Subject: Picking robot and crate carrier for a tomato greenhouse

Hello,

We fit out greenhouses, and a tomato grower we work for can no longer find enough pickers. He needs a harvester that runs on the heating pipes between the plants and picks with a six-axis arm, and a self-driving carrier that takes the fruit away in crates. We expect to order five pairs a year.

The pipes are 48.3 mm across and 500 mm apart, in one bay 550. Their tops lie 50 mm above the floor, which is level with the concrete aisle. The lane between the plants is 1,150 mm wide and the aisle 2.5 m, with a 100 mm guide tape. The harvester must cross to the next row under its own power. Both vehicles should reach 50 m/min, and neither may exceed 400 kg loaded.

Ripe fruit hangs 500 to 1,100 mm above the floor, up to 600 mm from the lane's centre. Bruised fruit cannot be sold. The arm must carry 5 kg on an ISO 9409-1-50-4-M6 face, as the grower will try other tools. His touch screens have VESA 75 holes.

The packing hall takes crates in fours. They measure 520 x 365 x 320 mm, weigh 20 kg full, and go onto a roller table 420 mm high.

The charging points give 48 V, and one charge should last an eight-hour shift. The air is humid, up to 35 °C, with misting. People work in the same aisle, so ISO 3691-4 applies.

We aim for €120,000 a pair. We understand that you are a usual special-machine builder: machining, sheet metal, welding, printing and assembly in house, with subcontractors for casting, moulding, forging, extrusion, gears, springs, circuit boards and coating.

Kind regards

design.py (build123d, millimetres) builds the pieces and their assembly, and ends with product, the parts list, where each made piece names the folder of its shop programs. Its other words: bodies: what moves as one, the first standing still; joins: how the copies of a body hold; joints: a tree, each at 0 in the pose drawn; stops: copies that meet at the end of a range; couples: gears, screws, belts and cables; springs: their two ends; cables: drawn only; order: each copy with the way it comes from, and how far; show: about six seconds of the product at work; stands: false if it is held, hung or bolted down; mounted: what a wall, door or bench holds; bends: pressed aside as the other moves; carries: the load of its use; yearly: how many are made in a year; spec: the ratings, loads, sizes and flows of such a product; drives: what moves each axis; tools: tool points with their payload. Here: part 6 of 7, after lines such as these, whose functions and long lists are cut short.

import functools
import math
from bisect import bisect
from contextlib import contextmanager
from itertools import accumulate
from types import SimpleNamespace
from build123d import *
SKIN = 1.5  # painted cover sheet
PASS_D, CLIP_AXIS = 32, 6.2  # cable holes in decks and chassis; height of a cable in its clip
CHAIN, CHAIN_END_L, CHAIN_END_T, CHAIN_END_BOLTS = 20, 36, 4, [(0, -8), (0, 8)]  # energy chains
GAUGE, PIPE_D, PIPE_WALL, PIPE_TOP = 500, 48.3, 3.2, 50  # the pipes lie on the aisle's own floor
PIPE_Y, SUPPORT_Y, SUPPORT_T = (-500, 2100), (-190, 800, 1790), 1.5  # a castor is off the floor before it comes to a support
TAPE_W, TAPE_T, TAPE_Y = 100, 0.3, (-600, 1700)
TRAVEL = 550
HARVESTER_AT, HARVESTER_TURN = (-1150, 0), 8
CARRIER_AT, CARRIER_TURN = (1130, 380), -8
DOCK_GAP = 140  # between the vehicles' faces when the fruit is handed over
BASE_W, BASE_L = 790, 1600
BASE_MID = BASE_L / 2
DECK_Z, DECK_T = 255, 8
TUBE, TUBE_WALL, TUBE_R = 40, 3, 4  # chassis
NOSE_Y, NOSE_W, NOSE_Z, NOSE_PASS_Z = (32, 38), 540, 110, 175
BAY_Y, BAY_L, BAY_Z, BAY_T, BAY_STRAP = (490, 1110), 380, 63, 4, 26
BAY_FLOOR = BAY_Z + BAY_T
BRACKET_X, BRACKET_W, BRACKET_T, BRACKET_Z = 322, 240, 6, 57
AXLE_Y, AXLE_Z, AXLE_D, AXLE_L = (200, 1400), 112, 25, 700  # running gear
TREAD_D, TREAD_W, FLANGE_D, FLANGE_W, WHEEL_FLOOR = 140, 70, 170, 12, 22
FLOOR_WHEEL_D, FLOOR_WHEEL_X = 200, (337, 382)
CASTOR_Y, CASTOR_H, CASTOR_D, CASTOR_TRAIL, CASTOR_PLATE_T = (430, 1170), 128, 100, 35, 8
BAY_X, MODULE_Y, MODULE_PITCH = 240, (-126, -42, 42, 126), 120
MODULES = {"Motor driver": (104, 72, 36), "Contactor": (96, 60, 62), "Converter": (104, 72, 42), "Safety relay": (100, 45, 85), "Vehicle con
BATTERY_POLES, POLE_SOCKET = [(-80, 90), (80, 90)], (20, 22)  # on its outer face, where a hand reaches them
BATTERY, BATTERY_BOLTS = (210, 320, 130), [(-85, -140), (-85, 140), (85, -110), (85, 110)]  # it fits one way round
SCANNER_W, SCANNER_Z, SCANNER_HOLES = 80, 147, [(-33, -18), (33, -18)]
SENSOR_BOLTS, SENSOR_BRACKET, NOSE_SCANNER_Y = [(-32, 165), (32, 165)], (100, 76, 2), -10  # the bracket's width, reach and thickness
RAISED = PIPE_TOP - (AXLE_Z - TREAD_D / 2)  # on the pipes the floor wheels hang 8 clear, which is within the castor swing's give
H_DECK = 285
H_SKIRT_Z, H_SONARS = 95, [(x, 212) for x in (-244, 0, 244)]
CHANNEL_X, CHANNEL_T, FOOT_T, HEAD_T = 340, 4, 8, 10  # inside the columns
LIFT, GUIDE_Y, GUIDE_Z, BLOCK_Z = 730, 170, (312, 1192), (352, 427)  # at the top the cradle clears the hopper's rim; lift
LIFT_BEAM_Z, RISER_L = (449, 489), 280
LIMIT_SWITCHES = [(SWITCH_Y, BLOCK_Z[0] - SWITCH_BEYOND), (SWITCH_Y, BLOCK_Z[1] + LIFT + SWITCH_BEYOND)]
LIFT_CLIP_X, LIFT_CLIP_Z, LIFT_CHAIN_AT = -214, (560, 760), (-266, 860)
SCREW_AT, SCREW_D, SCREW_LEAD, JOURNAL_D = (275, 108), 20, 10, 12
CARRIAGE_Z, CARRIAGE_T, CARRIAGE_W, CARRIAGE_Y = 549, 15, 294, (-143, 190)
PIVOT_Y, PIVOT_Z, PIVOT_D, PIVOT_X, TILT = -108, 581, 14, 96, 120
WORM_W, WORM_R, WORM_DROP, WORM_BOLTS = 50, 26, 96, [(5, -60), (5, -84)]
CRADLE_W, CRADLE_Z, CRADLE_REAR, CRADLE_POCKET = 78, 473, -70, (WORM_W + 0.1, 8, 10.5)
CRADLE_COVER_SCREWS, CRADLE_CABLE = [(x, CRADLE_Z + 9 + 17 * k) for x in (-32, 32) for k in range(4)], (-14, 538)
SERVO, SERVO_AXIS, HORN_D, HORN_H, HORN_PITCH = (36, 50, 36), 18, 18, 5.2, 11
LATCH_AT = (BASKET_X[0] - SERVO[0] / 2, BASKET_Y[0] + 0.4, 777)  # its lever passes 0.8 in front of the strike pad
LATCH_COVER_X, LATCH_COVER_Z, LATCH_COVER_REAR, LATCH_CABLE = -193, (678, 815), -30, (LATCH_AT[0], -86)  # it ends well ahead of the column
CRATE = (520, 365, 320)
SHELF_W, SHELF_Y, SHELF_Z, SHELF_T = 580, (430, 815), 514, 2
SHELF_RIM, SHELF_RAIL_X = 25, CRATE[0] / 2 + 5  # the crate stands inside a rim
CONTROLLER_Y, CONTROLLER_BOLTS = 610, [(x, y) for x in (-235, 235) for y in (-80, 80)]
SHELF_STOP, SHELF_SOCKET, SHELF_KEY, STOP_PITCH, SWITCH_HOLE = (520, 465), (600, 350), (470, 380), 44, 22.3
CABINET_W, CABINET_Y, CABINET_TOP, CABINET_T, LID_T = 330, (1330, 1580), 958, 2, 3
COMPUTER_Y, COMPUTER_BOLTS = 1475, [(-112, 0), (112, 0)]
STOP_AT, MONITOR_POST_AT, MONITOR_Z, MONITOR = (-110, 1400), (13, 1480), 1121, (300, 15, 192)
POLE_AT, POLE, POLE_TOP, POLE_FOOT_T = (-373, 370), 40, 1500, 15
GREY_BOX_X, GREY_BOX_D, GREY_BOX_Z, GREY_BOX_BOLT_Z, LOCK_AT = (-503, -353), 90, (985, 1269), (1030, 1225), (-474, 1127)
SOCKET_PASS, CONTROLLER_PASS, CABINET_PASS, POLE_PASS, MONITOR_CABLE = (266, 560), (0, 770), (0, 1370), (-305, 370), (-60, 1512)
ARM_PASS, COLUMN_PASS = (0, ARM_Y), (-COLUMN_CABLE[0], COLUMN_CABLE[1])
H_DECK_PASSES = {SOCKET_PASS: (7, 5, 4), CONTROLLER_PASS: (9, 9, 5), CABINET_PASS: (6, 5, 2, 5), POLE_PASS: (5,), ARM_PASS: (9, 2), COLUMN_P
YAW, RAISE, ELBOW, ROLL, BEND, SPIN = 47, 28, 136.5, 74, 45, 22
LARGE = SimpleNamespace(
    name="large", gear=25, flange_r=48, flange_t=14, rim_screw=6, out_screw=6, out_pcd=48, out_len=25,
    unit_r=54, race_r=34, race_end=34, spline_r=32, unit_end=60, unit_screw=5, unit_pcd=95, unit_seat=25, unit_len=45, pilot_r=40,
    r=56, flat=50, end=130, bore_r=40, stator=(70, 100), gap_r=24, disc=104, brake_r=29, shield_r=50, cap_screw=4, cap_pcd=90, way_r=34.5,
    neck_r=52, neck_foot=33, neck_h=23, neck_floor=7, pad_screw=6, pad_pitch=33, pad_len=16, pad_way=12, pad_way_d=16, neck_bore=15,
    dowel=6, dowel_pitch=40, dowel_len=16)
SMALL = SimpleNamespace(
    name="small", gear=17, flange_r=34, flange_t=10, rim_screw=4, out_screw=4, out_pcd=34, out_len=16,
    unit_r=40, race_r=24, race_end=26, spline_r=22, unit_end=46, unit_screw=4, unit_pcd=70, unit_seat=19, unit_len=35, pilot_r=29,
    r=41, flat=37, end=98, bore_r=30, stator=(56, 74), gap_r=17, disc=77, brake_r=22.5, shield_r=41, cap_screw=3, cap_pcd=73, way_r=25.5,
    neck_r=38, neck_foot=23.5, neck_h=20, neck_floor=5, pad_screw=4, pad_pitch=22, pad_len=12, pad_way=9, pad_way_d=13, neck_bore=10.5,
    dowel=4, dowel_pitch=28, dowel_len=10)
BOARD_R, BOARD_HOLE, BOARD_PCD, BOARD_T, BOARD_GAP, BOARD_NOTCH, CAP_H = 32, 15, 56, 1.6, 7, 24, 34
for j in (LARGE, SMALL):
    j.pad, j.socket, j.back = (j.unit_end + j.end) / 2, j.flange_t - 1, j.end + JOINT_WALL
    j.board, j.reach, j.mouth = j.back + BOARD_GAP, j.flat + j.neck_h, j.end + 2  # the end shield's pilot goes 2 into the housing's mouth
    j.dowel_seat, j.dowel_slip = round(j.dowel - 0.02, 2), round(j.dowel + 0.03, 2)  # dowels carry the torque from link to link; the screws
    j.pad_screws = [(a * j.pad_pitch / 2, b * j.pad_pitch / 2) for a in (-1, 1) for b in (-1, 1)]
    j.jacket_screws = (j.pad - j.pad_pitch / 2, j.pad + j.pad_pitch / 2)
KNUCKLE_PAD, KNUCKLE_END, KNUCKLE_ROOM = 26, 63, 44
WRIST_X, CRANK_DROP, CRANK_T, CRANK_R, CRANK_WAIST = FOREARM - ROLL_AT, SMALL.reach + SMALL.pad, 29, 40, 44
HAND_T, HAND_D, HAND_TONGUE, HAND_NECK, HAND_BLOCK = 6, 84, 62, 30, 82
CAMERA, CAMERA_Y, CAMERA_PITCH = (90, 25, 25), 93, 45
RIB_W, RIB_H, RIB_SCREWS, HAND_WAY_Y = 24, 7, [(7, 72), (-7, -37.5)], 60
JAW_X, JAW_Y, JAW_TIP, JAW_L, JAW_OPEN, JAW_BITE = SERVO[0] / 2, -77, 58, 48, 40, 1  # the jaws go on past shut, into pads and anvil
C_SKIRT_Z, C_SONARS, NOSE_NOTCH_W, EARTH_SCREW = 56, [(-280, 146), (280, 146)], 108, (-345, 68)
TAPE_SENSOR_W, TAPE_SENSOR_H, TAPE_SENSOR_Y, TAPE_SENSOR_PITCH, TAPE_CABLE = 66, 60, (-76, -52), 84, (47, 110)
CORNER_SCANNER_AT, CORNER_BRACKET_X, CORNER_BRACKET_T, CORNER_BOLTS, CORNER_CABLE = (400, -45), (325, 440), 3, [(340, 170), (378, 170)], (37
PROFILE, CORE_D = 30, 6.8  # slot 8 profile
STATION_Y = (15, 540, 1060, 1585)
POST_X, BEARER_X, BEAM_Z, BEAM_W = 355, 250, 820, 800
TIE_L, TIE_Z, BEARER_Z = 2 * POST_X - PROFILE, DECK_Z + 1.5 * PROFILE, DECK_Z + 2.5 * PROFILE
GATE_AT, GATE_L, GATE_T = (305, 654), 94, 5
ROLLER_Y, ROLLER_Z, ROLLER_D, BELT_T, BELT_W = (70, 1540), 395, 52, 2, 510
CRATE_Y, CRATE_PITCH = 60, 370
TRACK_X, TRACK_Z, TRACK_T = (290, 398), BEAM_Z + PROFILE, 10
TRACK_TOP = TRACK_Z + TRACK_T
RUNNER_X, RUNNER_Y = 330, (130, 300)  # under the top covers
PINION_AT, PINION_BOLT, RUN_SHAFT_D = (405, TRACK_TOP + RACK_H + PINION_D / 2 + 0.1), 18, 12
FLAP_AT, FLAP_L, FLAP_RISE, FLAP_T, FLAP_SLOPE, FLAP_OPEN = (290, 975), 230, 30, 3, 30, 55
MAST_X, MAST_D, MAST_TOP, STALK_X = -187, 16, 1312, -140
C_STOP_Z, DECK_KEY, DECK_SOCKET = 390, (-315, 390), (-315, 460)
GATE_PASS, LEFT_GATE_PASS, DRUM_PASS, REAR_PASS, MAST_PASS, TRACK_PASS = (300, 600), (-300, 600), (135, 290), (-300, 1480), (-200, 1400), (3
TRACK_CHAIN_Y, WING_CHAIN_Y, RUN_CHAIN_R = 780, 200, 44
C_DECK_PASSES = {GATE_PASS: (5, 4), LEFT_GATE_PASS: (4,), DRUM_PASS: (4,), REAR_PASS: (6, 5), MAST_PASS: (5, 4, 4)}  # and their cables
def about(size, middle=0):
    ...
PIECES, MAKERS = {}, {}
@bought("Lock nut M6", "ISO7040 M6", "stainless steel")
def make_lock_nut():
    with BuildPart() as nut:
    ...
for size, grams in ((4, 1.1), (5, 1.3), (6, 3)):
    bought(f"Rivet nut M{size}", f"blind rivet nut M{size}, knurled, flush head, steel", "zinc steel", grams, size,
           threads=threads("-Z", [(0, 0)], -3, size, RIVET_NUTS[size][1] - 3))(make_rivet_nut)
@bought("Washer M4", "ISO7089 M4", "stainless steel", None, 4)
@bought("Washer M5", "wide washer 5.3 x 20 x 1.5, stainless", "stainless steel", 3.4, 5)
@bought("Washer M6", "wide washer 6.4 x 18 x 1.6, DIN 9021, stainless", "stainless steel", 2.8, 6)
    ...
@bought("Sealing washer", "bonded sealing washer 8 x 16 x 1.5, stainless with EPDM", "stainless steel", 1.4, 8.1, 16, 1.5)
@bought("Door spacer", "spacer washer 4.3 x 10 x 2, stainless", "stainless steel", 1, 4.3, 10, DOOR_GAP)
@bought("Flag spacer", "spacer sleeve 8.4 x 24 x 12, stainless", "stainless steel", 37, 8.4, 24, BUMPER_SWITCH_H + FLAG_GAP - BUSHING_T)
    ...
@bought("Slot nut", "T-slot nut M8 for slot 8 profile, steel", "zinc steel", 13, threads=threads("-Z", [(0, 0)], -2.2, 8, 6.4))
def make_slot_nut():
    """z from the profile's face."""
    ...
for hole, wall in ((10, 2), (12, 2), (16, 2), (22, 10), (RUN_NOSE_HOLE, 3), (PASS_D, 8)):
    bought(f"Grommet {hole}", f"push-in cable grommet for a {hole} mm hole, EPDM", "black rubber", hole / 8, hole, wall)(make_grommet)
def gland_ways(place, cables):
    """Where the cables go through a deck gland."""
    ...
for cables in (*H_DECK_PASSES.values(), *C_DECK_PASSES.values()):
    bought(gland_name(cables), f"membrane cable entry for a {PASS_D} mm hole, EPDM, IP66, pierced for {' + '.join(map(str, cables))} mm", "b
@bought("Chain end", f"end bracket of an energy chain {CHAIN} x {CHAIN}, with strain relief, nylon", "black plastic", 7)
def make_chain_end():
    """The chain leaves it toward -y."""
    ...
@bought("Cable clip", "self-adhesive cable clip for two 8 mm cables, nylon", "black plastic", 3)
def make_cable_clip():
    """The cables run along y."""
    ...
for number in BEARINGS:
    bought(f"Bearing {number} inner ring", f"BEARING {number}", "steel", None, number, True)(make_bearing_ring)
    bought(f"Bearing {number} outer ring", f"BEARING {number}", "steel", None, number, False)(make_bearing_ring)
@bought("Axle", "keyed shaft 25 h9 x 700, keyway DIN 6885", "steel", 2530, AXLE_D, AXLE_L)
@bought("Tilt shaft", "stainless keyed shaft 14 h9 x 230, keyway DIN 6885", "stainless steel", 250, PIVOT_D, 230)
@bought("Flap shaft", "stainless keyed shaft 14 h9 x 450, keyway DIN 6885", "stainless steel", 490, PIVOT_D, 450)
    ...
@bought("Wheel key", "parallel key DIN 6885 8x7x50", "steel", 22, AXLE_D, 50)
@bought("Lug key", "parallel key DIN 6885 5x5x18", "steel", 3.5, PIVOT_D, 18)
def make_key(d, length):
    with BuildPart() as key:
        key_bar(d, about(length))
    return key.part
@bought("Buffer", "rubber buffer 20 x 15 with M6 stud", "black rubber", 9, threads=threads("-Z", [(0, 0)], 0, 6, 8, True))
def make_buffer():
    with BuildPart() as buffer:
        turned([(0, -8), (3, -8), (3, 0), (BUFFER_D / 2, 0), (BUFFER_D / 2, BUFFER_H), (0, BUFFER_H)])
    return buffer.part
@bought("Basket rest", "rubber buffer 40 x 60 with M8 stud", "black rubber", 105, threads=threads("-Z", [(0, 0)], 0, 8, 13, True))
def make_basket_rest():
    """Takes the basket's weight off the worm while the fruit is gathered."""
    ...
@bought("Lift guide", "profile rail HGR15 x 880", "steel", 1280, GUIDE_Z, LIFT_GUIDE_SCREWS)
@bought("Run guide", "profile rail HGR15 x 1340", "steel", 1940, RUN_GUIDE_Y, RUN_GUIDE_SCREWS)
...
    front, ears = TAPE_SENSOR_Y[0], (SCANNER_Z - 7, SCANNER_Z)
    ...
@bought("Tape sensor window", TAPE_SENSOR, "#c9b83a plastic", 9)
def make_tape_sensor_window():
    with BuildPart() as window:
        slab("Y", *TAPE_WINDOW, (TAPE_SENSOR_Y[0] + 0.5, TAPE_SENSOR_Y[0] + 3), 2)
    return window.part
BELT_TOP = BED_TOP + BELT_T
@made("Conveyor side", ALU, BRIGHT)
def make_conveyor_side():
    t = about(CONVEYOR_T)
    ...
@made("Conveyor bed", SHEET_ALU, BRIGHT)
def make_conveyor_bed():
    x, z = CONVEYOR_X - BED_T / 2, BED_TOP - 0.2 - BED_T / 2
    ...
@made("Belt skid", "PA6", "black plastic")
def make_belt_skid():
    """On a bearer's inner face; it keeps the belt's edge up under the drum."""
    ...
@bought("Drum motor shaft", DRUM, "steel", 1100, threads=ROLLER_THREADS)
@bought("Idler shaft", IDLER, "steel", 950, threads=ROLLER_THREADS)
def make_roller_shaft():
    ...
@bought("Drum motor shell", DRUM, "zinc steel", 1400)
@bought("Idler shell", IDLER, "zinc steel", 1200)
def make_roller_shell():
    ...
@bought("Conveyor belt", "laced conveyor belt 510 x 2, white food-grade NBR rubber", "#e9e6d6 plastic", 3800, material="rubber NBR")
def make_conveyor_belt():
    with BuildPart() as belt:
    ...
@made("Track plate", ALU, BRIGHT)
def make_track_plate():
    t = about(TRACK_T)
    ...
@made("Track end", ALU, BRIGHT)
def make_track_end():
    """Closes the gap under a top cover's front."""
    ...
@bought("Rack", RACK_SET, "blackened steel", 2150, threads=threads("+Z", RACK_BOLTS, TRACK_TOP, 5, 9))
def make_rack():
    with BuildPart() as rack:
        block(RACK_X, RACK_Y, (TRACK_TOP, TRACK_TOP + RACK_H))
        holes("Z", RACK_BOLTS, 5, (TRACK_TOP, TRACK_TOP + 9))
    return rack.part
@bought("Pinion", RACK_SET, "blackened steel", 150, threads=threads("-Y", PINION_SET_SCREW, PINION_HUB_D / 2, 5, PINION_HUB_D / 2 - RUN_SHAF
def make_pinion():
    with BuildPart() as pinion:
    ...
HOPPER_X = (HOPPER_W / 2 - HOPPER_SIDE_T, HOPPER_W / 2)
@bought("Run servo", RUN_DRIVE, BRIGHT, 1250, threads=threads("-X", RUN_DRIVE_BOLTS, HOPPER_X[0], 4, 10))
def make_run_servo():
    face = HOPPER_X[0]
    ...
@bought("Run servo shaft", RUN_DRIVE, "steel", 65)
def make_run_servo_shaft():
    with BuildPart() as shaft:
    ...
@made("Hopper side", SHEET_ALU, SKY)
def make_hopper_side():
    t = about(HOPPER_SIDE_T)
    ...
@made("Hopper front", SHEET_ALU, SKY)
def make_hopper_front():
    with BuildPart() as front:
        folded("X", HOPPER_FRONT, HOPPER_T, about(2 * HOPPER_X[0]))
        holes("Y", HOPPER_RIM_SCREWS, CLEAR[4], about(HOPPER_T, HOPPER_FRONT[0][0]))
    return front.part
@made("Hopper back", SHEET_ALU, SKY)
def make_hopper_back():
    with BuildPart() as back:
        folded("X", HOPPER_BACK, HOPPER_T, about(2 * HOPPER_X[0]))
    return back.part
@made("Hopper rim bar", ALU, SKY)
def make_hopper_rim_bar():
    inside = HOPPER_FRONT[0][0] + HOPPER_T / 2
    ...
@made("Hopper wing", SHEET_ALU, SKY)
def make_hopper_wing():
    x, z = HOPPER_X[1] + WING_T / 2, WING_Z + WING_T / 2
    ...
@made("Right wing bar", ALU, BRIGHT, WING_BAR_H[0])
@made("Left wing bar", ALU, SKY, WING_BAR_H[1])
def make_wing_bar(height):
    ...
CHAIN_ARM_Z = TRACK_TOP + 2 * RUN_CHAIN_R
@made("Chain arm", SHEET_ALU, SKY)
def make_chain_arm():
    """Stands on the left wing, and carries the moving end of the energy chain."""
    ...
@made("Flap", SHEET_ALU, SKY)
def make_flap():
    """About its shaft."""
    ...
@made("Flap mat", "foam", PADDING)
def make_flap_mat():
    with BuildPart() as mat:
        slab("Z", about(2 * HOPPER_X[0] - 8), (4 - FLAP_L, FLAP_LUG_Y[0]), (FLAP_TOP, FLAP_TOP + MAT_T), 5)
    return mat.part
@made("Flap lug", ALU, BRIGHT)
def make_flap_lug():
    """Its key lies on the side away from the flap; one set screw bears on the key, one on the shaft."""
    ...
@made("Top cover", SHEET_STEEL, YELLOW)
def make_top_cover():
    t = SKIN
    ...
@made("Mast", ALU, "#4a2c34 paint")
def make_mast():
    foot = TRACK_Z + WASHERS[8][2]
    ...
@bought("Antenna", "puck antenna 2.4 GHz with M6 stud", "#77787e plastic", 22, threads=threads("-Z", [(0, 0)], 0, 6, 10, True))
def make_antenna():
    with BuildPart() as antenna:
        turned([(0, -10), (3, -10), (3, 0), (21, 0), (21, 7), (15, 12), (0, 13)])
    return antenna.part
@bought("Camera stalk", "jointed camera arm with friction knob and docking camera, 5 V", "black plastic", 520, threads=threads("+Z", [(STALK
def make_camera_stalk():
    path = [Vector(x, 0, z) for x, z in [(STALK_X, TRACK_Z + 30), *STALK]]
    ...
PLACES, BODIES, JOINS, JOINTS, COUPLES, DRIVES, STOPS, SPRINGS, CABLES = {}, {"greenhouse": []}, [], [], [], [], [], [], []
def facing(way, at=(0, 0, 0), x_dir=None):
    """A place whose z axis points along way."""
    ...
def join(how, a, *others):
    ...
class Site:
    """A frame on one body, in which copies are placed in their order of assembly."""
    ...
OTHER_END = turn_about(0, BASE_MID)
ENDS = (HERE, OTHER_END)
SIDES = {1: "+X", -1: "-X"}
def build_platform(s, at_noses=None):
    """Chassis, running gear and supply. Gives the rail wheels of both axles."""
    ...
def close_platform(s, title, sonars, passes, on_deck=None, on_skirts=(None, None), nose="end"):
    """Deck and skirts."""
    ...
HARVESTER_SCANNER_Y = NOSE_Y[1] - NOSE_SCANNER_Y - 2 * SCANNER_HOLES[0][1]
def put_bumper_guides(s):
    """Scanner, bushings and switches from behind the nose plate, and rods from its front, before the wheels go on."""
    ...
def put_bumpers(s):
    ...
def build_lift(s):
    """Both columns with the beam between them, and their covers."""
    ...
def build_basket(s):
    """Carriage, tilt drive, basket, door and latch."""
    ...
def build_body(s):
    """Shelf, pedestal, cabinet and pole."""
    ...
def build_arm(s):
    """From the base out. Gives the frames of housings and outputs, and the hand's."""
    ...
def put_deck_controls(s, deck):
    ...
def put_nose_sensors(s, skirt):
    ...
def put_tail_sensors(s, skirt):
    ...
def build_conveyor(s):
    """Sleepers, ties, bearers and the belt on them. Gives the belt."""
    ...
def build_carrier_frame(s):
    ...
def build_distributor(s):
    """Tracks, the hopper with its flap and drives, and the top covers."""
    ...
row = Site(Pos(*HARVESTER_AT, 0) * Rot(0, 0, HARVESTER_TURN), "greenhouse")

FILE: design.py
aisle = Site(Pos(*CARRIER_AT, 0) * Rot(0, 0, CARRIER_TURN), "greenhouse")
supports = row.put_all("Pipe support", None, 0, [Pos(0, y, 0) for y in SUPPORT_Y])
pipes = row.put_all("Heating pipe", "+Z", 100, [end * Pos(GAUGE / 2, 0, PIPE_TOP - PIPE_D / 2) for end in ENDS[::-1]])
for pipe, x in zip(pipes, about(GAUGE)):
    join("rests", pipe, *supports)
    join("weld", pipe, row.put("Pipe ramp", "-Y", 30, facing("-Y", (x, PIPE_Y[0], PIPE_TOP - PIPE_D / 2))))
tape = aisle.put("Guide tape", "+Z", 10)

# The harvester
trolley = row.at(Pos(0, 0, RAISED), "harvester")
harvester = trolley.at(Pos(0, 0, DECK_Z - H_DECK))
with harvester.group("harvester platform", "+Z", 200):
    rail_wheels = build_platform(trolley, put_bumper_guides)
    close_platform(trolley, "Harvester", H_SONARS, {place: cables for place, cables in H_DECK_PASSES.items() if place != COLUMN_PASS})
    put_bumpers(trolley)
build_lift(harvester)
build_basket(harvester)
build_body(harvester)
cases, outputs, hand = build_arm(harvester)
join("rests", harvester.put("Crate", [(0, 0, SHELF_RIM + 3), (-700, 0, 0)], place=Pos(0, sum(SHELF_Y) / 2, SHELF_Z)), "Shelf-1")
row.joint("slide", "harvester travel", "harvester", "+Y", (GAUGE / 2, AXLE_Y[0], PIPE_TOP), (-TRAVEL, TRAVEL), lifts_off=True)
COUPLES.append({"follows": "harvester travel", "drive": "harvester rear axle", "between": [pipes[1], rail_wheels[1][0]], "friction": True})
COUPLES.append({"follows": "harvester front axle", "drive": "harvester travel", "between": [rail_wheels[0][1], pipes[0]], "friction": True})

# The carrier
carrier = aisle.at(Pos(0, 0, TAPE_T), "carrier")
with carrier.group("carrier platform", "+Z", 200):
    build_platform(carrier)
    close_platform(carrier, "Carrier", C_SONARS, C_DECK_PASSES, put_deck_controls, (put_nose_sensors, put_tail_sensors), "nose")
belt = build_conveyor(carrier)
build_carrier_frame(carrier)
build_distributor(carrier)
for k in range(4):
    join("rests", carrier.put("Crate", "+Y", BASE_L - k * CRATE_PITCH, Pos(0, CRATE_Y + CRATE[1] / 2 + k * CRATE_PITCH, BELT_TOP)), belt)
docked = aisle.frame.inverse() * row.frame * Pos(0, -TRAVEL - DOCK_GAP - BASE_MID, 0)
DOCK_TURN = HARVESTER_TURN - CARRIER_TURN - 180
DOCK_R = -docked.position.X / (1 - math.cos(math.radians(DOCK_TURN)))
DOCK_RUN = docked.position.Y - DOCK_R * math.sin(math.radians(DOCK_TURN)) - BASE_MID
aisle.joint("turn-slide", "carrier travel", "carrier", "+Y", (-DOCK_R, BASE_MID, 0), about=[0, 0, 1], lifts_off=True,
            range={"slide": [math.floor(DOCK_RUN), TRAVEL], "turn": [DOCK_TURN, 0]}, after={"carrier travel.slide": DOCK_RUN})


# ---------------------------------------------------------------- cables
def cable(d, *legs, finish="black rubber", loop=()):
    """Straight runs through the points of its legs, with bends of over three diameters' radius. loop: the two corners that an energy chain rounds to a half circle."""
    points = [(body, Vector(p)) for leg in legs for body, p in leg]
    ways = [(b - a).normalized() for (_, a), (_, b) in zip(points, points[1:])]
    through, corners = [(*points[0], ways[0])], [Vector(p) for _, p in loop]
    for (body, p), a, b in zip(points[1:-1], ways, ways[1:]):
        radius = (corners[1] - corners[0]).length / 2 - 0.5 if p in corners else 3.1 * d
        half = math.radians(a.get_angle(b)) / 2
        if half < 0.01:
            through.append((body, p, a))
        else:
            lead, middle = radius * math.tan(half), p + (b - a).normalized() * radius * (1 / math.cos(half) - 1)
            through += [(body, p - a * lead, a), (body, middle, (a + b).normalized()), (body, p + b * lead, b)]
    through.append((*points[-1], ways[-1]))
    CABLES.append({"d": d, "finish": finish, "through": [[body, [round(v, 2) for v in p], [round(v, 4) for v in way]] for body, p, way in through]})


# Under a deck, cables cross over the webs, and pass below the cross tubes in the tunnel between the webs
OVER, TUNNEL, JUMPER, TUNNEL_Y = 228, 185, 190, (610, 990)
DRIVERS, CONTROLS = ("right", "left", "upper", "rail"), ("Contactor", "Converter", "Safety relay", "Vehicle controller")


def terminal(name, along=0, height=OVER):
    """The point above a module where a cable turns down, and its terminal."""
    side, names = (1, DRIVERS) if name in DRIVERS else (-1, CONTROLS)
    x, y = side * (BAY_X - 41), BASE_MID + side * (BAY_Y[1] - BASE_MID + MODULE_Y[names.index(name)]) + along
    return [(x, y, height), (x, y, BAY_FLOOR + MODULES.get(name, MODULES["Motor driver"])[2] + 10)]


def tunnel(x):
    """Forward, under both middle cross tubes."""
    front, rear = TUNNEL_Y
    return [(x, rear + 30, OVER), (x, rear - 15, OVER), (x, rear - 55, TUNNEL), (x, front + 55, TUNNEL), (x, front + 15, OVER), (x, front - 30, OVER)]

def through(passes, place):
    return gland_ways(place, passes[place])


def wire_platform(s, sensors):
    """sensors: the first points of each lead at the front."""
    def pole(side, k):
        """From its socket round the battery's end, with the loop that lets the plug come off."""
        (y, z), x = BATTERY_POLES[k], BAY_X + (BATTERY[0] + POLE_SOCKET[1]) / 2
        end, z = math.copysign(BATTERY[1] / 2 + 15, y), BAY_FLOOR + z
        points = [(x, y + math.copysign(POLE_SOCKET[0] / 2, y), z), (x, end, z), (170, end, z), (170, end, OVER)]
        return [(side * x, BASE_MID + side * (BAY_Y[0] - BASE_MID + y), z) for x, y, z in points]

    cable(8, s.route(*pole(-1, 1), (85, BASE_L - BAY_Y[0] - 175, OVER), (85, 935, TUNNEL - 12), (85, 665, TUNNEL - 12), (85, 665, OVER), *pole(1, 1)[::-1]))
    cable(8, s.route(*pole(1, 0), *terminal("Contactor", -18)), finish="red rubber")
    cable(8, s.route(*pole(-1, 0), *tunnel(-85)[:-1], *terminal("Contactor", 18)))
    cable(9, s.route(*terminal("right", 20)[::-1], *tunnel(68)[:-1], *terminal("Contactor", 8)))
    for names, way in ((DRIVERS, 1), (CONTROLS, -1)):
        for a, b in zip(names, names[1:]):
            cable(7, s.route(*terminal(a, way * 10, JUMPER)[::-1], *terminal(b, -way * 10, JUMPER)))
    for name, side, along in (("right", 1, 0), ("left", -1, -25)):
        above, plug = terminal(name, along, 155)
        lane, z = side * 55, FLOOR_WHEEL_D / 2 + 12
        cable(8, s.route(plug, above, (lane, *above[1:]), (lane, BASE_MID, z), (side * (BRACKET_X - 200), BASE_MID, z)))
    cable(8, s.route(*terminal("rail", 20)[::-1], (-40, AXLE_Y[1] + 90, OVER), (-40, AXLE_Y[1] + 90, AXLE_Z + 42.5)))
    for end, way in zip(ENDS, (-1, 1)):
        for k, lead in enumerate(sensors):
            above, plug = terminal("Vehicle controller", way * (16 + 5 * k))
            lane, z = -way * lead[-1][0], lead[-1][2]
            cable(4, s.at(end).route(*lead), s.route((lane, above[1], z), (lane, above[1], OVER), above, plug))


def sonar_lead(x, z):
    y, lane = 12, 8 * ((x > 0) - (x < 0))
    return [(x, y, z + math.copysign(12, NOSE_PASS_Z - z)), *([(x, y, NOSE_PASS_Z)] if x else []), (lane, y, NOSE_PASS_Z)]


def tape_lead(x, z):
    """From the tape sensor's side, past the scanner and over it."""
    y, over = sum(TAPE_SENSOR_Y) / 2, SCANNER_Z + 6
    return [(TAPE_SENSOR_W / 2, y, z), (x, y, z), (x, 20, z), (x, 20, over), (0, 20, over), (0, 20, NOSE_PASS_Z + 8)]


# Over a driver board: where its two power sockets stand and how high, and the corners that harness and coax round on their way into the shaft
PLUG_X, PLUG_TOP, HARNESS_Y, HARNESS_TOP, COAX_Y, COAX_TOP = 20, 12, -1.2, 32, 3.4, 19


def wire_harvester(s, under):
    x, y = SCREW_AT[0], SCREW_AT[1] + 30
    cable(8, under.route(*terminal("upper", 0)[::-1], *tunnel(35), (x, y + 70, OVER), (x, y, OVER)))
    for end in ENDS:
        for x, z in BUMPER_SWITCHES:
            above, plug = terminal("Safety relay", (10 + 3 * math.copysign(1, x)) * (1 if end is OTHER_END else -1))
            lead = under.at(end).route((x, NOSE_Y[1] + 3, z + 23), (x, NOSE_Y[1] + 3, JUMPER), (x, 100, JUMPER), (x, 100, OVER))
            cable(4, lead, under.route(*tunnel(-x / 10) * (end is OTHER_END), above, plug))
    y, z = HARVESTER_SCANNER_Y + SCANNER_W / 2, SCANNER_Z - 25
    cable(5, under.route((-25, y, z), (-25, y + 25, z), (-25, y + 25, OVER), *terminal("Safety relay", -16.5)))
    a, b, c = through(H_DECK_PASSES, COLUMN_PASS)
    wall, ((switch_y, low), (_, high)) = 5 - CHANNEL_X, LIMIT_SWITCHES
    below = low - 32
    cable(4, under.route(*terminal("Vehicle controller", -4)[::-1], (*c, OVER)),
          s.route((*c, below), (-290, 232, below), (wall, 232, below), (wall, switch_y, below), (wall, switch_y, low - 16)))
    cable(4, under.route(*terminal("Vehicle controller", 0)[::-1], (*b, OVER)), s.route((*b, 330), (wall, 230, 330), (wall, 230, high - 70), (wall, switch_y, high - 40), (wall, switch_y, high - 16)))
    lift, tilt, motor_z = s.at(body="lift"), s.at(body="tilt"), PIVOT_Z + WORM_MOTOR[1]
    (x, fixed), moving, top = LIFT_CHAIN_AT, sum(LIFT_BEAM_Z) / 2, LIFT_BEAM_Z[1] + 24
    clip, front, rear, bottom = SKIN + CHANNEL_T + CLIP_AXIS, SKIN + CHANNEL_T + CHAIN / 2, GUIDE_Y - (TUBE + CHAIN) / 2, moving - 90
    loop = lift.route((x, front, bottom), (x, rear, bottom))
    cable(CHAIN, s.route((x, front, fixed - CHAIN_END_L / 2)), loop, lift.route((x, rear, moving - CHAIN_END_L / 2)), finish="black plastic", loop=loop)
    cable(7, under.route(*terminal("Vehicle controller", 5)[::-1], (*a, OVER)),
          s.route((*a, 335), (LIFT_CLIP_X, clip, 335), (LIFT_CLIP_X, clip, fixed + 50), (x, front, fixed + 50), (x, front, fixed - CHAIN_END_L / 2)),
          loop, lift.route((x, rear, top), (-215, GUIDE_Y, top), (-170, GUIDE_Y, top), (-135, 115, top), (0, 115, top), (0, PIVOT_Y + 156, motor_z - 12)), loop=loop)
    cable(4, lift.route((0, 30, motor_z + 23), (0, 30, 600), (-130, 30, 600), (-130, PIVOT_Y, PIVOT_Z), (-146, PIVOT_Y, PIVOT_Z)),
          tilt.route((-152, PIVOT_Y, PIVOT_Z), (LATCH_AT[0], PIVOT_Y, PIVOT_Z), (*LATCH_CABLE, 640), (*LATCH_CABLE, LATCH_AT[2] + SERVO_AXIS - SERVO[1])))
    (x, z), y, side = CRADLE_CABLE, CARRIAGE_Y[0] - 16, CRADLE_W / 2 + 9
    cable(4, lift.route((x, PIVOT_Y - 16, z), (x, y, z), (side, y, z - 42), (side, -40, z - 42), (0, -40, z - 42), (0, -40, motor_z - 23)))  # the tilt encoder's lead
    back = CONTROLLER_Y + 110
    a, b, c = through(H_DECK_PASSES, CONTROLLER_PASS)
    cable(9, under.route(*terminal("Contactor", -8)[::-1], (b[0], TUNNEL_Y[0] - 20, OVER), (b[0], TUNNEL_Y[0] + 55, TUNNEL), (*b, TUNNEL)), s.route((*b, 380), (b[0], back, 380)))
    way = through(H_DECK_PASSES, ARM_PASS)[0]
    cable(9, s.route((a[0], back, 340), (*a, 340)), under.route((*a, TUNNEL), (*way, TUNNEL)), s.route((*way, 350)),
          cases[0].route((LARGE.way_r, HARNESS_Y, -LARGE.back - CAP_H - 40), (LARGE.way_r, HARNESS_Y, -LARGE.board - PLUG_TOP - 10), (PLUG_X + 6, HARNESS_Y, -LARGE.board - PLUG_TOP)))
    d, e, _, f = through(H_DECK_PASSES, CABINET_PASS)
    face, top = COMPUTER_Y - 75, CABINET_Z[0] + 240
    cable(5, s.route((c[0], back, 420), (*c, 420)), under.route((*c, TUNNEL + 6), (*e, TUNNEL + 6)), s.route((*e, 380), (e[0], face, 380)))
    cable(6, s.route((d[0], face, 340), (*d, 340)), under.route((*d, OVER), *tunnel(-35), *terminal("Converter", 0)))
    cable(5, s.route((*STOP_AT, CABINET_TOP - 38), (*STOP_AT, 760), (*f, 600)), under.route((*f, OVER), *tunnel(-55), *terminal("Safety relay", 0)))
    edge, y = MONITOR_POST_AT[0] - MONITOR[0] / 2, MONITOR_CABLE[1]
    x, drip = MONITOR_CABLE[0], CABINET_TOP + 6
    cable(6, s.route((x, y, top), (x, y, 1008), (x, y + 40, 1008), (x, y + 40, drip), (x - 45, y + 40, drip), (x - 45, y + 40, 1005), (edge - 32, y, 1060), (edge - 32, y, 1140), (edge, y, 1140)))  # with a drip loop
    (b, a, c), wall = through(H_DECK_PASSES, SOCKET_PASS), SHELF_W / 2
    cable(5, s.route((wall, *SHELF_STOP), (a[0], *SHELF_STOP), (*a, 400)), under.route((*a, OVER), *terminal("Safety relay", -5)))
    cable(7, s.route((wall, *SHELF_SOCKET), (b[0] - 14, *SHELF_SOCKET), (*b, 320)), under.route((*b, OVER), *terminal("Contactor", 0)))
    inside = (wall - 55, SHELF_KEY[0])
    cable(4, s.route((wall - 38, *SHELF_KEY), (*inside, SHELF_KEY[1]), (*inside, 315), (*c, 315)), under.route((*c, OVER), *terminal("Contactor", -23)))
    x, y = POLE_AT[0] + POLE / 2 + 4, POLE_AT[1]
    cable(5, under.route(*terminal("Converter", -22)[::-1], (*POLE_PASS, OVER)), s.route((*POLE_PASS, 330), (x, y, 420), (x, y, 830), (x, y - 50, 880), (x - 30, y - 50, 930), (x - 30, y - 50, GREY_BOX_Z[0] + 2)))
    (y, z), floor = SHELF_SOCKET, 4 - RAISED
    cable(8, s.route((wall + 34, y, z), (372, y, z), (372, 400, H_DECK + 5), (358, -65, H_DECK + 12)),
          under.route((372, -65, floor), (470, -130, floor), (470, -270, floor), (380, -340, floor), (300, -280, floor), (310, -170, floor), (420, -200, floor + 9), (520, -520, floor)), finish="#d8b81e plastic")  # the charging lead


def wire_arm(s, under):
    """A harness runs from board to board, and the camera's coax beside it; each joint's motor and brake leads end on its own board."""
    def notch(k, j, y, plugged):
        """Through the end shield and the board's notch; the harness ends at the socket beside it."""
        r = max(j.way_r, BOARD_NOTCH + 3.5)
        tail = [(r, 8)] + [(PLUG_X + 4, PLUG_TOP + 2)] * (j is LARGE) if plugged else [(r, COAX_TOP)]
        return cases[k].route((j.way_r, y, -j.back + 2), *((x, y, -j.board - h) for x, h in tail))

    def hollow(k, j, y, plugged):
        """Over the board, the harness in an arch from its socket, and through the hollow shaft; it twists in the tube."""
        head = [(-PLUG_X - 4, PLUG_TOP + 4), (2.2, HARNESS_TOP)] if plugged else [(2.2, COAX_TOP)]
        return cases[k].route(*((x, y, -j.board - h) for x, h in head), (2.2, y, 8 - j.board))

    def inward(k, j, y):
        """From a neck's mouth to between brake and housing."""
        return cases[k].route((j.flat + (13 if j is LARGE else 10), y, -j.pad), (j.way_r, y, -j.pad - j.pad_way - (7 if j is LARGE else 5.5)))

    def runs(y, plugged):
        """The five ways from board to board, and the one to the hand."""
        def out(k, j, sign=1):
            return hollow(k, j, y, plugged) + outputs[k].route((0, 0.6 * sign * y, -20))

        return [out(0, big) + inward(1, big, y) + notch(1, big, y, plugged),
                out(1, big) + outputs[1].route((0, 0.6 * y, KNUCKLE_PAD)) + outputs[2].route((0, -0.6 * y, KNUCKLE_PAD)) + out(2, big, -1)[::-1],
                notch(2, big, y, plugged)[::-1] + cases[2].route((big.way_r, y, -big.pad - 9), (big.flat + 4, y, -big.pad - 9))
                + cases[3].route((PLUG_X - 2, y, -small.board - PLUG_TOP - 1)) * plugged,
                out(3, small) + outputs[3].route((0, 0.6 * y, 7), (CRANK_DROP, y, 7)) + inward(4, small, y) + notch(4, small, y, plugged),
                out(4, small) + inward(5, small, y) + notch(5, small, y, plugged),
                out(5, small) + outputs[5].route((y, 0, HAND_CABLE_Z))]

    big, small, lead_z = LARGE, SMALL, HAND_T + 2.5
    *links, to_hand = runs(HARNESS_Y, True)
    for d, run in zip((5.5, 5.5, 4.5, 4.5, 4.5), links):
        cable(d, run)
    cable(4, to_hand, outputs[5].route((0, HAND_WAY_Y, HAND_CABLE_Z)), hand.route((0, HAND_WAY_Y, lead_z), (0, JAW_SERVO_Y[1], lead_z)))
    edge, z = -CAMERA[0] / 2, HAND_T + 12
    a, b = through(H_DECK_PASSES, CABINET_PASS)[2], through(H_DECK_PASSES, ARM_PASS)[1]
    cable(2, s.route((a[0], COMPUTER_Y - 75, 420), (*a, 420)), under.route((*a, TUNNEL + 6), (*b, TUNNEL + 6)), s.route((*b, 350)),
          cases[0].route((big.way_r, COAX_Y + 1.2, -big.back - CAP_H - 40), (big.way_r, COAX_Y + 1.2, -big.board - COAX_TOP)), *runs(COAX_Y, False), outputs[5].route((COAX_Y, 45, HAND_CABLE_Z)),
          hand.route((edge - 22, 55, -15), (edge - 22, CAMERA_Y, z), (edge, CAMERA_Y, z)))
    for case, j in zip(cases, (big,) * 3 + (small,) * 3):
        r = j.way_r
        cable(3.5, case.route((-1.5, r, -j.stator[1]), (-1.5, r, -j.back + 1), (-1.5, min(r, 30), -j.board)))
        cable(1.5, case.route((2, j.brake_r, -j.disc - 8), (2, r, -j.disc - 14), (2, r, -j.back + 1), (2, min(r, 30), -j.board)))


def wire_carrier(s):
    x, y, z = (BELT_W + 10) / 2 + 2.5, ROLLER_Y[0], BEARER_Z + PROFILE / 2 + 11
    cable(4, s.route((x, y, ROLLER_Z - 8.5), (x, y, z), (x, y + 60, z), (*DRUM_PASS, z), (*DRUM_PASS, OVER), *terminal("Vehicle controller", -4)))
    rear_stop, antenna, camera = through(C_DECK_PASSES, MAST_PASS)
    y, z = NOSE_SCANNER_Y + SCANNER_W / 2, NOSE_Z - 12
    cable(5, s.route((-20, y, z), (-20, 110, z), (-20, 110, OVER), *terminal("Safety relay", -12)))
    for side in SIDES:
        (x, z), lane = (side * CORNER_CABLE[0], CORNER_CABLE[1]), side * 325
        lead = s.at(OTHER_END).route((x, CORNER_SCANNER_AT[1] + SCANNER_W / 2, z), (x, 60, z), (lane, 100, z), (lane, 100, OVER), (side * 20, 100, OVER))
        cable(5, lead, s.route(*tunnel(-side * 20), *terminal("Safety relay", 14 + 2.5 * side)))
    stop, right = through(C_DECK_PASSES, GATE_PASS)
    for side, way in ((1, right), (-1, LEFT_GATE_PASS)):
        gate = (side * GATE_PASS[0], GATE_SERVO_Y + SERVO[2] / 2)
        cable(4, s.route((*gate, GATE_AT[1] - SERVO[0] / 2), (*gate, BEARER_Z), (*way, BEARER_Z), (*way, OVER), *terminal("Vehicle controller", 2 + 3 * side)))
    box = (POST_X + 35, STATION_Y[1])
    cable(5, s.route((*box, C_STOP_Z - 32.5), (*box, 305), (box[0], stop[1], 305), (*stop, 305), (*stop, OVER), *terminal("Safety relay", 0)))
    cable(4, s.route((*DECK_KEY, DECK_Z - 38), (*DECK_KEY, JUMPER), *terminal("Contactor", -23, JUMPER)))
    cable(7, s.route((*DECK_SOCKET, DECK_Z), (*DECK_SOCKET, JUMPER + 15), *terminal("Contactor", 0, JUMPER + 15)))
    hopper, (pinion_y, pinion_z), rise = s.at(body="distributor"), PINION_AT, TRACK_PASS[1]
    low, high, front = TRACK_TOP + CHAIN / 2, CHAIN_ARM_Z + CHAIN / 2, RUNNER_Y[0] - 60

    def run(x):
        """From the fixed end of the energy chain, and round its loop."""
        return s.route((x, TRACK_CHAIN_Y - CHAIN_END_L / 2, low)), hopper.route((x, front, low), (x, front, high))

    fixed, loop = run(-TRACK_PASS[0])
    cable(CHAIN, fixed, loop, hopper.route((-TRACK_PASS[0], WING_CHAIN_Y - CHAIN_END_L / 2, high)), finish="black plastic", loop=loop)
    worm = (WORM_W / 2 - HOPPER_X[0], FLAP_AT[0] - WORM_MOTOR[1] + 23)
    ends = ([(HOPPER_X[0] - 150, pinion_y + 4, pinion_z)], [(worm[0], pinion_y - 4, pinion_z), (*worm, pinion_z)])
    starts = (terminal("upper", 0)[::-1], [*terminal("Safety relay", -5)[::-1], *tunnel(-35)[::-1]])
    for d, shift, way, start, end in zip(C_DECK_PASSES[REAR_PASS], (-3.5, 3.5), through(C_DECK_PASSES, REAR_PASS), starts, ends):
        lane, y = shift - TRACK_PASS[0], end[0][1]
        fixed, loop = run(lane)
        cable(d, s.route(*start, (*way, OVER), (*way, 300), (lane, rise, 380), (lane, rise, 900), (lane, rise - 90, low)), fixed, loop,
              hopper.route((lane, WING_CHAIN_Y + 50, high), (lane, y - 50, pinion_z + 10), (lane, y, pinion_z + 10), (-280, y, pinion_z), *end), loop=loop)
    y, rear, beside_mast = STATION_Y[-1], STATION_Y[-1] - PROFILE / 2 - 4, MAST_X - MAST_D / 2 - 2.5
    leads = ((4, antenna, terminal("Vehicle controller", 8), [(beside_mast, rear, 0), (beside_mast, rear, TRACK_Z + 12), (beside_mast, y, TRACK_Z + 50), (beside_mast, y, MAST_TOP)]),
             (4, camera, terminal("Vehicle controller", 12), [(STALK_X, rear, 0), (STALK_X, rear, TRACK_Z + 12), (STALK_X, y - 12, TRACK_Z + 19)]),
             (5, rear_stop, terminal("Safety relay", 6), [(-70, rear, 0), (-70, rear, BEAM_Z - 25), (-70, y + 35, BEAM_Z - 25), (-70, y + 35, BEAM_Z + 15), (-32.5, y + 35, BEAM_Z + 15)]))
    for k, (d, way, start, ((x, _, _), *end)) in enumerate(leads):
        lane, z = 5 * k - 305, BEAM_Z + 20 - 5 * k
        cable(d, s.route(*start[::-1], *tunnel(-45 - 10 * k)[::-1], (*way, OVER), (*way, 285), (lane, 1520, 285), (lane, rear, 420), (lane, rear, z), (x, rear, z), *end))


wire_platform(trolley, [sonar_lead(*sonar) for sonar in H_SONARS])
wire_harvester(harvester, trolley)
wire_arm(harvester, trolley)
wire_platform(carrier, [sonar_lead(*sonar) for sonar in C_SONARS] + [tape_lead(*TAPE_CABLE)])
wire_carrier(carrier)

def copies(piece):
    shape = MAKERS[piece]()
    return [place * shape for place in PLACES[piece]]


if __name__ == "__main__":
    assembly = Compound(children=[
        *copies("Pipe support"),  # Pipe support
        *copies("Heating pipe"),  # Heating pipe
        *copies("Pipe ramp"),  # Pipe ramp
        *copies("Guide tape"),  # Guide tape
        *copies("Cross tube"),  # Cross tube
        *copies("Long tube"),  # Long tube
        *copies("Web"),  # Web
        *copies("Nose plate"),  # Nose plate
        *copies("Wheel cheek"),  # Wheel cheek
        *copies("Wheel plate"),  # Wheel plate
        *copies("Bay"),  # Bay
        *copies("Castor plate"),  # Castor plate
        *copies("Spring bridge"),  # Spring bridge
        *copies("Rivet nut M6"),  # Rivet nut M6
        *copies("Rivet nut M5"),  # Rivet nut M5
        *copies("Grommet 32"),  # Grommet 32
        *copies("Sensor bracket"),  # Sensor bracket
        *copies("Safety scanner"),  # Safety scanner
        *copies("Button screw M5x10"),  # Button screw M5x10
        *copies("Cap screw M6x8"),  # Cap screw M6x8
        *copies("Bumper bushing"),  # Bumper bushing
        *copies("Cap screw M4x8"),  # Cap screw M4x8
        *copies("Bumper switch"),  # Bumper switch
        *copies("Button screw M4x12"),  # Button screw M4x12
        *copies("Bumper spacer"),  # Bumper spacer
        *copies("Flag spacer"),  # Flag spacer
        *copies("Bumper flag"),  # Bumper flag
        *copies("Button screw M8x30"),  # Button screw M8x30
        *copies("Spring guide"),  # Spring guide
        *copies("Castor spring"),  # Castor spring
        *copies("Castor swing"),  # Castor swing
        *copies("Swing lug"),  # Swing lug
        *copies("Bush"),  # Bush
        *copies("Swing pin"),  # Swing pin
        *copies("Pin keeper"),  # Pin keeper
        *copies("Button screw M8x16"),  # Button screw M8x16
        *copies("Button screw M6x12"),  # Button screw M6x12
        *copies("Washer M8"),  # Washer M8
        *copies("Cap screw M8x80"),  # Cap screw M8x80
        *copies("Axle bearing housing"),  # Axle bearing housing
        *copies("Axle bearing insert"),  # Axle bearing insert
        *copies("Axle"),  # Axle
        *copies("Set screw M5x5"),  # Set screw M5x5
        *copies("Wheel key"),  # Wheel key
        *copies("Wheel hub"),  # Wheel hub
        *copies("Rail wheel"),  # Rail wheel
        *copies("Washer M6"),  # Washer M6
        *copies("Cap screw M6x45"),  # Cap screw M6x45
        *copies("Set screw M8x12"),  # Set screw M8x12
        *copies("Rail gearmotor"),  # Rail gearmotor
        *copies("Rail gearmotor output"),  # Rail gearmotor output
        *copies("Cap screw M8x20"),  # Cap screw M8x20
        *copies("Floor gearmotor"),  # Floor gearmotor
        *copies("Floor gearmotor shaft"),  # Floor gearmotor shaft
        *copies("Button screw M6x16"),  # Button screw M6x16
        *copies("Floor wheel"),  # Floor wheel
        *copies("Wheel washer"),  # Wheel washer
        *copies("Castor top"),  # Castor top
        *copies("Castor fork"),  # Castor fork
        *copies("Castor wheel"),  # Castor wheel
        *copies("Button screw M8x12"),  # Button screw M8x12
        *copies("Battery"),  # Battery
        *copies("Motor driver"),  # Motor driver
        *copies("Button screw M4x8"),  # Button screw M4x8
        *copies("Contactor"),  # Contactor
        *copies("Converter"),  # Converter
        *copies("Safety relay"),  # Safety relay
        *copies("Vehicle controller"),  # Vehicle controller
        *copies("Harvester deck"),  # Harvester deck
        *copies("Deck gland 7 5 4"),  # Deck gland 7 5 4
        *copies("Deck gland 9 9 5"),  # Deck gland 9 9 5
        *copies("Deck gland 6 5 2 5"),  # Deck gland 6 5 2 5
        *copies("Deck gland 5"),  # Deck gland 5
        *copies("Deck gland 9 2"),  # Deck gland 9 2
        *copies("Button screw M6x20"),  # Button screw M6x20
        *copies("Harvester end skirt"),  # Harvester end skirt
        *copies("Sonar"),  # Sonar
        *copies("Button screw M5x12"),  # Button screw M5x12
        *copies("Harvester side skirt"),  # Harvester side skirt
        *copies("Bumper spring"),  # Bumper spring
        *copies("Bumper"),  # Bumper
        *copies("Right column channel"),  # Right column channel
        *copies("Column foot"),  # Column foot
        *copies("Right column head"),  # Right column head
        *copies("Lift guide"),  # Lift guide
        *copies("Cap screw M4x14"),  # Cap screw M4x14
        *copies("Guide block"),  # Guide block
        *copies("Buffer"),  # Buffer
        *copies("Drive block"),  # Drive block
        *copies("Screw support"),  # Screw support
        *copies("Screw support sleeve"),  # Screw support sleeve
        *copies("Cap screw M4x16"),  # Cap screw M4x16
        *copies("Ball screw"),  # Ball screw
        *copies("Ball nut"),  # Ball nut
        *copies("Coupling"),  # Coupling
        *copies("Lift servo"),  # Lift servo
        *copies("Lift servo shaft"),  # Lift servo shaft
        *copies("Cap screw M5x16"),  # Cap screw M5x16
        *copies("Bearing 6901 inner ring"),  # Bearing 6901 inner ring
        *copies("Bearing 6901 outer ring"),  # Bearing 6901 outer ring
        *copies("Screw steady"),  # Screw steady
        *copies("Button screw M5x20"),  # Button screw M5x20
        *copies("Cap screw M6x16"),  # Cap screw M6x16
        *copies("Lift beam"),  # Lift beam
        *copies("Slider plate"),  # Slider plate
        *copies("Beam end"),  # Beam end
        *copies("Lift riser"),  # Lift riser
        *copies("Nut plate"),  # Nut plate
        *copies("Chain end"),  # Chain end
        *copies("Cap screw M4x12"),  # Cap screw M4x12
        *copies("Cap screw M5x20"),  # Cap screw M5x20
        *copies("Left column channel"),  # Left column channel
        *copies("Left column head"),  # Left column head
        *copies("Limit switch"),  # Limit switch
        *copies("Float pin"),  # Float pin
        *copies("Button screw M8x20"),  # Button screw M8x20
        *copies("Cable clip"),  # Cable clip
        *copies("Deck gland 7 4 4"),  # Deck gland 7 4 4
        *copies("Sill"),  # Sill
        *copies("Cap screw M6x35"),  # Cap screw M6x35
        *copies("Right column cover"),  # Right column cover
        *copies("Button screw M4x6"),  # Button screw M4x6
        *copies("Column rear cover"),  # Column rear cover
        *copies("Left column cover"),  # Left column cover
        *copies("Centre panel"),  # Centre panel
        *copies("Carriage plate"),  # Carriage plate
        *copies("Cradle"),  # Cradle
        *copies("Cap screw M5x25"),  # Cap screw M5x25
        *copies("Worm gearmotor"),  # Worm gearmotor
        *copies("Worm wheel"),  # Worm wheel
        *copies("Cradle cover"),  # Cradle cover
        *copies("Button screw M3x6"),  # Button screw M3x6
        *copies("Grommet 10"),  # Grommet 10
        *copies("Basket rest"),  # Basket rest
        *copies("Pivot fork"),  # Pivot fork
        *copies("Cap screw M6x30"),  # Cap screw M6x30
        *copies("Basket lug"),  # Basket lug
        *copies("Lug key"),  # Lug key
        *copies("Tilt shaft"),  # Tilt shaft
        *copies("Set screw M6x5"),  # Set screw M6x5
        *copies("Cap screw M6x25"),  # Cap screw M6x25
        *copies("Basket tub"),  # Basket tub
        *copies("Basket mouth"),  # Basket mouth
        *copies("Basket back"),  # Basket back
        *copies("Latch cover"),  # Latch cover
        *copies("Basket mat"),  # Basket mat
        *copies("Grommet 12"),  # Grommet 12
        *copies("Servo case"),  # Servo case
        *copies("Servo horn"),  # Servo horn
        *copies("Button screw M3x8"),  # Button screw M3x8
        *copies("Basket door"),  # Basket door
        *copies("Strike pad"),  # Strike pad
        *copies("Hinge frame leaf"),  # Hinge frame leaf
        *copies("Hinge door leaf"),  # Hinge door leaf
        *copies("Button screw M3x5"),  # Button screw M3x5
        *copies("Latch lever"),  # Latch lever
        *copies("Arm controller"),  # Arm controller
        *copies("Cap screw M6x10"),  # Cap screw M6x10
        *copies("Shelf"),  # Shelf
        *copies("Shelf rail"),  # Shelf rail
        *copies("Shelf end"),  # Shelf end
        *copies("Grommet 16"),  # Grommet 16
        *copies("Stop box"),  # Stop box
        *copies("Stop box button"),  # Stop box button
        *copies("Key switch"),  # Key switch
        *copies("Fixing ring"),  # Fixing ring
        *copies("Charge socket"),  # Charge socket
        *copies("Button screw M6x10"),  # Button screw M6x10
        *copies("Pedestal foot"),  # Pedestal foot
        *copies("Pedestal tube"),  # Pedestal tube
        *copies("Pedestal top"),  # Pedestal top
        *copies("Cabinet shell"),  # Cabinet shell
        *copies("Cabinet floor"),  # Cabinet floor
        *copies("Cabinet top"),  # Cabinet top
        *copies("Cabinet lintel"),  # Cabinet lintel
        *copies("Rivet nut M4"),  # Rivet nut M4
        *copies("Roof gland"),  # Roof gland
        *copies("Gland nut"),  # Gland nut
        *copies("Stop button"),  # Stop button
        *copies("Monitor post"),  # Monitor post
        *copies("Sealing washer"),  # Sealing washer
        *copies("Monitor plate"),  # Monitor plate
        *copies("Monitor"),  # Monitor
        *copies("Button screw M4x16"),  # Button screw M4x16
        *copies("Cap screw M8x40"),  # Cap screw M8x40
        *copies("Vision computer"),  # Vision computer
        *copies("Door gasket"),  # Door gasket
        *copies("Door spacer"),  # Door spacer
        *copies("Cabinet door"),  # Cabinet door
        *copies("Filter vent"),  # Filter vent
        *copies("Pole foot"),  # Pole foot
        *copies("Pole"),  # Pole
        *copies("Button screw M8x25"),  # Button screw M8x25
        *copies("Grey box"),  # Grey box
        *copies("Grey box lock"),  # Grey box lock
        *copies("Button screw M8x50"),  # Button screw M8x50
        *copies("Pole stay"),  # Pole stay
        *copies("Cable tie"),  # Cable tie
        *copies("Base housing"),  # Base housing
        *copies("Bearing 6804 inner ring"),  # Bearing 6804 inner ring
        *copies("Bearing 6804 outer ring"),  # Bearing 6804 outer ring
        *copies("Stator large"),  # Stator large
        *copies("Rotor shaft large"),  # Rotor shaft large
        *copies("Rotor magnets large"),  # Rotor magnets large
        *copies("Tube bush"),  # Tube bush
        *copies("Brake body large"),  # Brake body large
        *copies("Brake disc large"),  # Brake disc large
        *copies("Preload spring"),  # Preload spring
        *copies("End shield large"),  # End shield large
        *copies("Cable bush small"),  # Cable bush small
        *copies("Button screw M3x16"),  # Button screw M3x16
        *copies("Rotor encoder ring large"),  # Rotor encoder ring large
        *copies("Output bearing outer ring large"),  # Output bearing outer ring large
        *copies("Lip seal large"),  # Lip seal large
        *copies("Circular spline large"),  # Circular spline large
        *copies("Output bearing inner ring large"),  # Output bearing inner ring large
        *copies("Flexspline large"),  # Flexspline large
        *copies("Wave generator large"),  # Wave generator large
        *copies("Cap screw M5x45"),  # Cap screw M5x45
        *copies("Output flange large"),  # Output flange large
        *copies("Cable tube large"),  # Cable tube large
        *copies("Board spacer"),  # Board spacer
        *copies("Driver board"),  # Driver board
        *copies("Output encoder head"),  # Output encoder head
        *copies("Cap screw M3x14"),  # Cap screw M3x14
        *copies("Output encoder ring large"),  # Output encoder ring large
        *copies("Cap screw M2x8"),  # Cap screw M2x8
        *copies("Base cap"),  # Base cap
        *copies("Cap screw M4x20"),  # Cap screw M4x20
        *copies("Cap screw M8x25"),  # Cap screw M8x25
        *copies("Joint housing large"),  # Joint housing large
        *copies("Joint cap large"),  # Joint cap large
        *copies("Dowel"),  # Dowel
        *copies("Neck large"),  # Neck large
        *copies("Pull dowel short"),  # Pull dowel short
        *copies("Shoulder jacket left"),  # Shoulder jacket left
        *copies("Shoulder jacket right"),  # Shoulder jacket right
        *copies("Upper arm tube"),  # Upper arm tube
        *copies("Knuckle"),  # Knuckle
        *copies("Pull dowel"),  # Pull dowel
        *copies("Roll housing"),  # Roll housing
        *copies("Stator small"),  # Stator small
        *copies("Rotor shaft small"),  # Rotor shaft small
        *copies("Rotor magnets small"),  # Rotor magnets small
        *copies("Brake body small"),  # Brake body small
        *copies("Brake disc small"),  # Brake disc small
        *copies("End shield small"),  # End shield small
        *copies("Cap screw M3x12"),  # Cap screw M3x12
        *copies("Rotor encoder ring small"),  # Rotor encoder ring small
        *copies("Output bearing outer ring small"),  # Output bearing outer ring small
        *copies("Lip seal small"),  # Lip seal small
        *copies("Circular spline small"),  # Circular spline small
        *copies("Output bearing inner ring small"),  # Output bearing inner ring small
        *copies("Flexspline small"),  # Flexspline small
        *copies("Wave generator small"),  # Wave generator small
        *copies("Cap screw M4x35"),  # Cap screw M4x35
        *copies("Output flange small"),  # Output flange small
        *copies("Cable tube small"),  # Cable tube small
        *copies("Output encoder ring small"),  # Output encoder ring small
        *copies("Forearm crank"),  # Forearm crank
        *copies("Forearm tube"),  # Forearm tube
        *copies("Pull dowel small"),  # Pull dowel small
        *copies("Button screw M4x10"),  # Button screw M4x10
        *copies("Joint housing small"),  # Joint housing small
        *copies("Joint cap small"),  # Joint cap small
        *copies("Cap screw M3x16"),  # Cap screw M3x16
        *copies("Dowel small"),  # Dowel small
        *copies("Neck small"),  # Neck small
        *copies("Tool flange"),  # Tool flange
        *copies("Cable bush large"),  # Cable bush large
        *copies("Elbow jacket left"),  # Elbow jacket left
        *copies("Elbow jacket right"),  # Elbow jacket right
        *copies("Forearm jacket left"),  # Forearm jacket left
        *copies("Forearm jacket right"),  # Forearm jacket right
        *copies("Upper arm jacket"),  # Upper arm jacket
        *copies("Hand plate"),  # Hand plate
        *copies("Depth camera"),  # Depth camera
        *copies("Depth camera window"),  # Depth camera window
        *copies("Button screw M3x10"),  # Button screw M3x10
        *copies("Hand cover"),  # Hand cover
        *copies("Hand rib"),  # Hand rib
        *copies("Insert M3"),  # Insert M3
        *copies("Blade finger"),  # Blade finger
        *copies("Finger pad"),  # Finger pad
        *copies("Blade"),  # Blade
        *copies("Anvil finger"),  # Anvil finger
        *copies("Anvil strip"),  # Anvil strip
        *copies("Crate"),  # Crate
        *copies("Carrier deck"),  # Carrier deck
        *copies("Deck gland 5 4"),  # Deck gland 5 4
        *copies("Deck gland 4"),  # Deck gland 4
        *copies("Deck gland 6 5"),  # Deck gland 6 5
        *copies("Deck gland 5 4 4"),  # Deck gland 5 4 4
        *copies("Carrier nose skirt"),  # Carrier nose skirt
        *copies("Tape sensor"),  # Tape sensor
        *copies("Tape sensor window"),  # Tape sensor window
        *copies("Lock nut M6"),  # Lock nut M6
        *copies("Carrier side skirt"),  # Carrier side skirt
        *copies("Carrier end skirt"),  # Carrier end skirt
        *copies("Left scanner bracket"),  # Left scanner bracket
        *copies("Right scanner bracket"),  # Right scanner bracket
        *copies("Sleeper"),  # Sleeper
        *copies("Tie"),  # Tie
        *copies("Bearer"),  # Bearer
        *copies("Cap screw M8x100"),  # Cap screw M8x100
        *copies("Slot nut"),  # Slot nut
        *copies("Belt skid"),  # Belt skid
        *copies("Button screw M8x55"),  # Button screw M8x55
        *copies("End cap"),  # End cap
        *copies("Conveyor side"),  # Conveyor side
        *copies("Button screw M8x40"),  # Button screw M8x40
        *copies("Conveyor bed"),  # Conveyor bed
        *copies("Drum motor shaft"),  # Drum motor shaft
        *copies("Drum motor shell"),  # Drum motor shell
        *copies("Idler shaft"),  # Idler shaft
        *copies("Idler shell"),  # Idler shell
        *copies("Conveyor belt"),  # Conveyor belt
        *copies("Button screw M5x16"),  # Button screw M5x16
        *copies("Front post"),  # Front post
        *copies("Stop post"),  # Stop post
        *copies("Washer M5"),  # Washer M5
        *copies("Button screw M5x40"),  # Button screw M5x40
        *copies("Post"),  # Post
        *copies("Button screw M8x45"),  # Button screw M8x45
        *copies("Joint plate"),  # Joint plate
        *copies("Fence"),  # Fence
        *copies("Gate plate"),  # Gate plate
        *copies("Gate servo case"),  # Gate servo case
        *copies("Gate servo horn"),  # Gate servo horn
        *copies("Gate finger"),  # Gate finger
        *copies("Front beam"),  # Front beam
        *copies("Rear beam"),  # Rear beam
        *copies("Mast"),  # Mast
        *copies("Antenna"),  # Antenna
        *copies("Camera stalk"),  # Camera stalk
        *copies("Side beam"),  # Side beam
        *copies("Track plate"),  # Track plate
        *copies("Rack"),  # Rack
        *copies("Run guide"),  # Run guide
        *copies("Grommet 22"),  # Grommet 22
        *copies("Hopper front"),  # Hopper front
        *copies("Hopper side"),  # Hopper side
        *copies("Hopper back"),  # Hopper back
        *copies("Hopper wing"),  # Hopper wing
        *copies("Chain arm"),  # Chain arm
        *copies("Right wing bar"),  # Right wing bar
        *copies("Left wing bar"),  # Left wing bar
        *copies("Hopper rim bar"),  # Hopper rim bar
        *copies("Flap bush"),  # Flap bush
        *copies("Flap"),  # Flap
        *copies("Flap mat"),  # Flap mat
        *copies("Flap lug"),  # Flap lug
        *copies("Flap shaft"),  # Flap shaft
        *copies("Set screw M6x8"),  # Set screw M6x8
        *copies("Set screw M6x6"),  # Set screw M6x6
        *copies("Run servo"),  # Run servo
        *copies("Run servo shaft"),  # Run servo shaft
        *copies("Washer M4"),  # Washer M4
        *copies("Grommet 35"),  # Grommet 35
        *copies("Pinion"),  # Pinion
        *copies("Set screw M5x8"),  # Set screw M5x8
        *copies("Top cover"),  # Top cover
        *copies("Track end"),  # Track end
        *copies("Cap screw M4x10"),  # Cap screw M4x10
    ])

HOME = {"J1": 0, "J2": 0, "J3": 0, "J4": 0, "J5": 0, "J6": 0}
JAWS = ("blade jaw", "anvil jaw")


def arm_at(*angles):
    """Joint values for the angles of the arm, from the parked pose."""
    return {name: angle - parked for name, angle, parked in zip(HOME, angles, (YAW, RAISE, ELBOW, ROLL, BEND, SPIN))}


def jaws(angle):
    return dict.fromkeys(JAWS, angle)


def drives_on(mm, turn=0):
    """The carrier's floor wheels turn as it runs along the tape and round the bend."""
    def rolled(x, d):
        return math.degrees(2 * (mm + math.radians(turn) * (DOCK_R + x)) / d)

    track, lead = sum(FLOOR_WHEEL_X) / 2, math.degrees(math.atan2(BASE_MID - CASTOR_Y[0], DOCK_R)) * bool(turn)
    return {"carrier travel.slide": mm, "carrier travel.turn": turn, "carrier right wheel": rolled(track, FLOOR_WHEEL_D), "carrier left wheel": rolled(-track, FLOOR_WHEEL_D),
            "carrier front castor wheel": rolled(0, CASTOR_D), "carrier rear castor wheel": rolled(0, CASTOR_D), "carrier front castor": -lead, "carrier rear castor": lead}


def rolls_on(mm):
    return {"harvester rear axle": math.degrees(-2 * mm / TREAD_D)}


BEFORE_PLANT, AT_FRUIT, OVER_BASKET = arm_at(0, 86, 80, 0, 14, 90), arm_at(0, 112, 47, 0, 21, 90), arm_at(90, 105, 80, 0, -5, 90)
SHOW = [
    {"move": {**rolls_on(-200), **BEFORE_PLANT, **jaws(JAW_OPEN), **drives_on(0.4 * DOCK_RUN)}, "seconds": 1.3},
    {"move": {**AT_FRUIT, **drives_on(0.65 * DOCK_RUN)}, "seconds": 0.6},
    {"move": {**jaws(-JAW_BITE), **drives_on(0.8 * DOCK_RUN)}, "seconds": 0.3},
    {"move": {**BEFORE_PLANT, **drives_on(DOCK_RUN)}, "seconds": 0.5},
    {"move": {**OVER_BASKET, **drives_on(DOCK_RUN, 0.5 * DOCK_TURN)}, "seconds": 0.9},
    {"move": {**jaws(JAW_OPEN), **drives_on(DOCK_RUN, 0.65 * DOCK_TURN)}, "seconds": 0.3},
    {"move": {**HOME, **jaws(0), **drives_on(DOCK_RUN, DOCK_TURN)}, "seconds": 0.9},
    {"move": {"lift": LIFT}, "seconds": 1.1},
    {"move": rolls_on(2 - TRAVEL), "seconds": 0.5},
    {"move": {"tilt": 45, "latch": 90}, "seconds": 0.6},
    {"move": {"tilt": 55, "door": 55}, "seconds": 0.6},
    {"move": {"tilt": 0, "door": 0}, "seconds": 0.6},
    {"move": {"latch": 0, "distributor": 2 * CRATE_PITCH, **rolls_on(-200)}, "seconds": 0.9},
    {"move": {"lift": 0, "flap": FLAP_OPEN}, "seconds": 1},
    {"move": {"flap": 0, "right gate": 90, "left gate": 90, "conveyor": 360}, "seconds": 0.7},
]

product = {
    "name": "Greenhouse harvesting robot: harvester and carrier",
    "yearly": 5,
    "pieces": {name: PIECES[name] for name in PLACES},
    "bodies": BODIES,
    "joins": JOINS,
    "joints": JOINTS,
    "stops": STOPS,
    "springs": SPRINGS,
    "bends": [["Anvil strip-1", "Blade-1"]],
    "couples": COUPLES,
    "drives": DRIVES,
    "tools": [{"on": "Tool flange-1", "at": hand.point(0, 0, 0), "payload_kg": 5}],
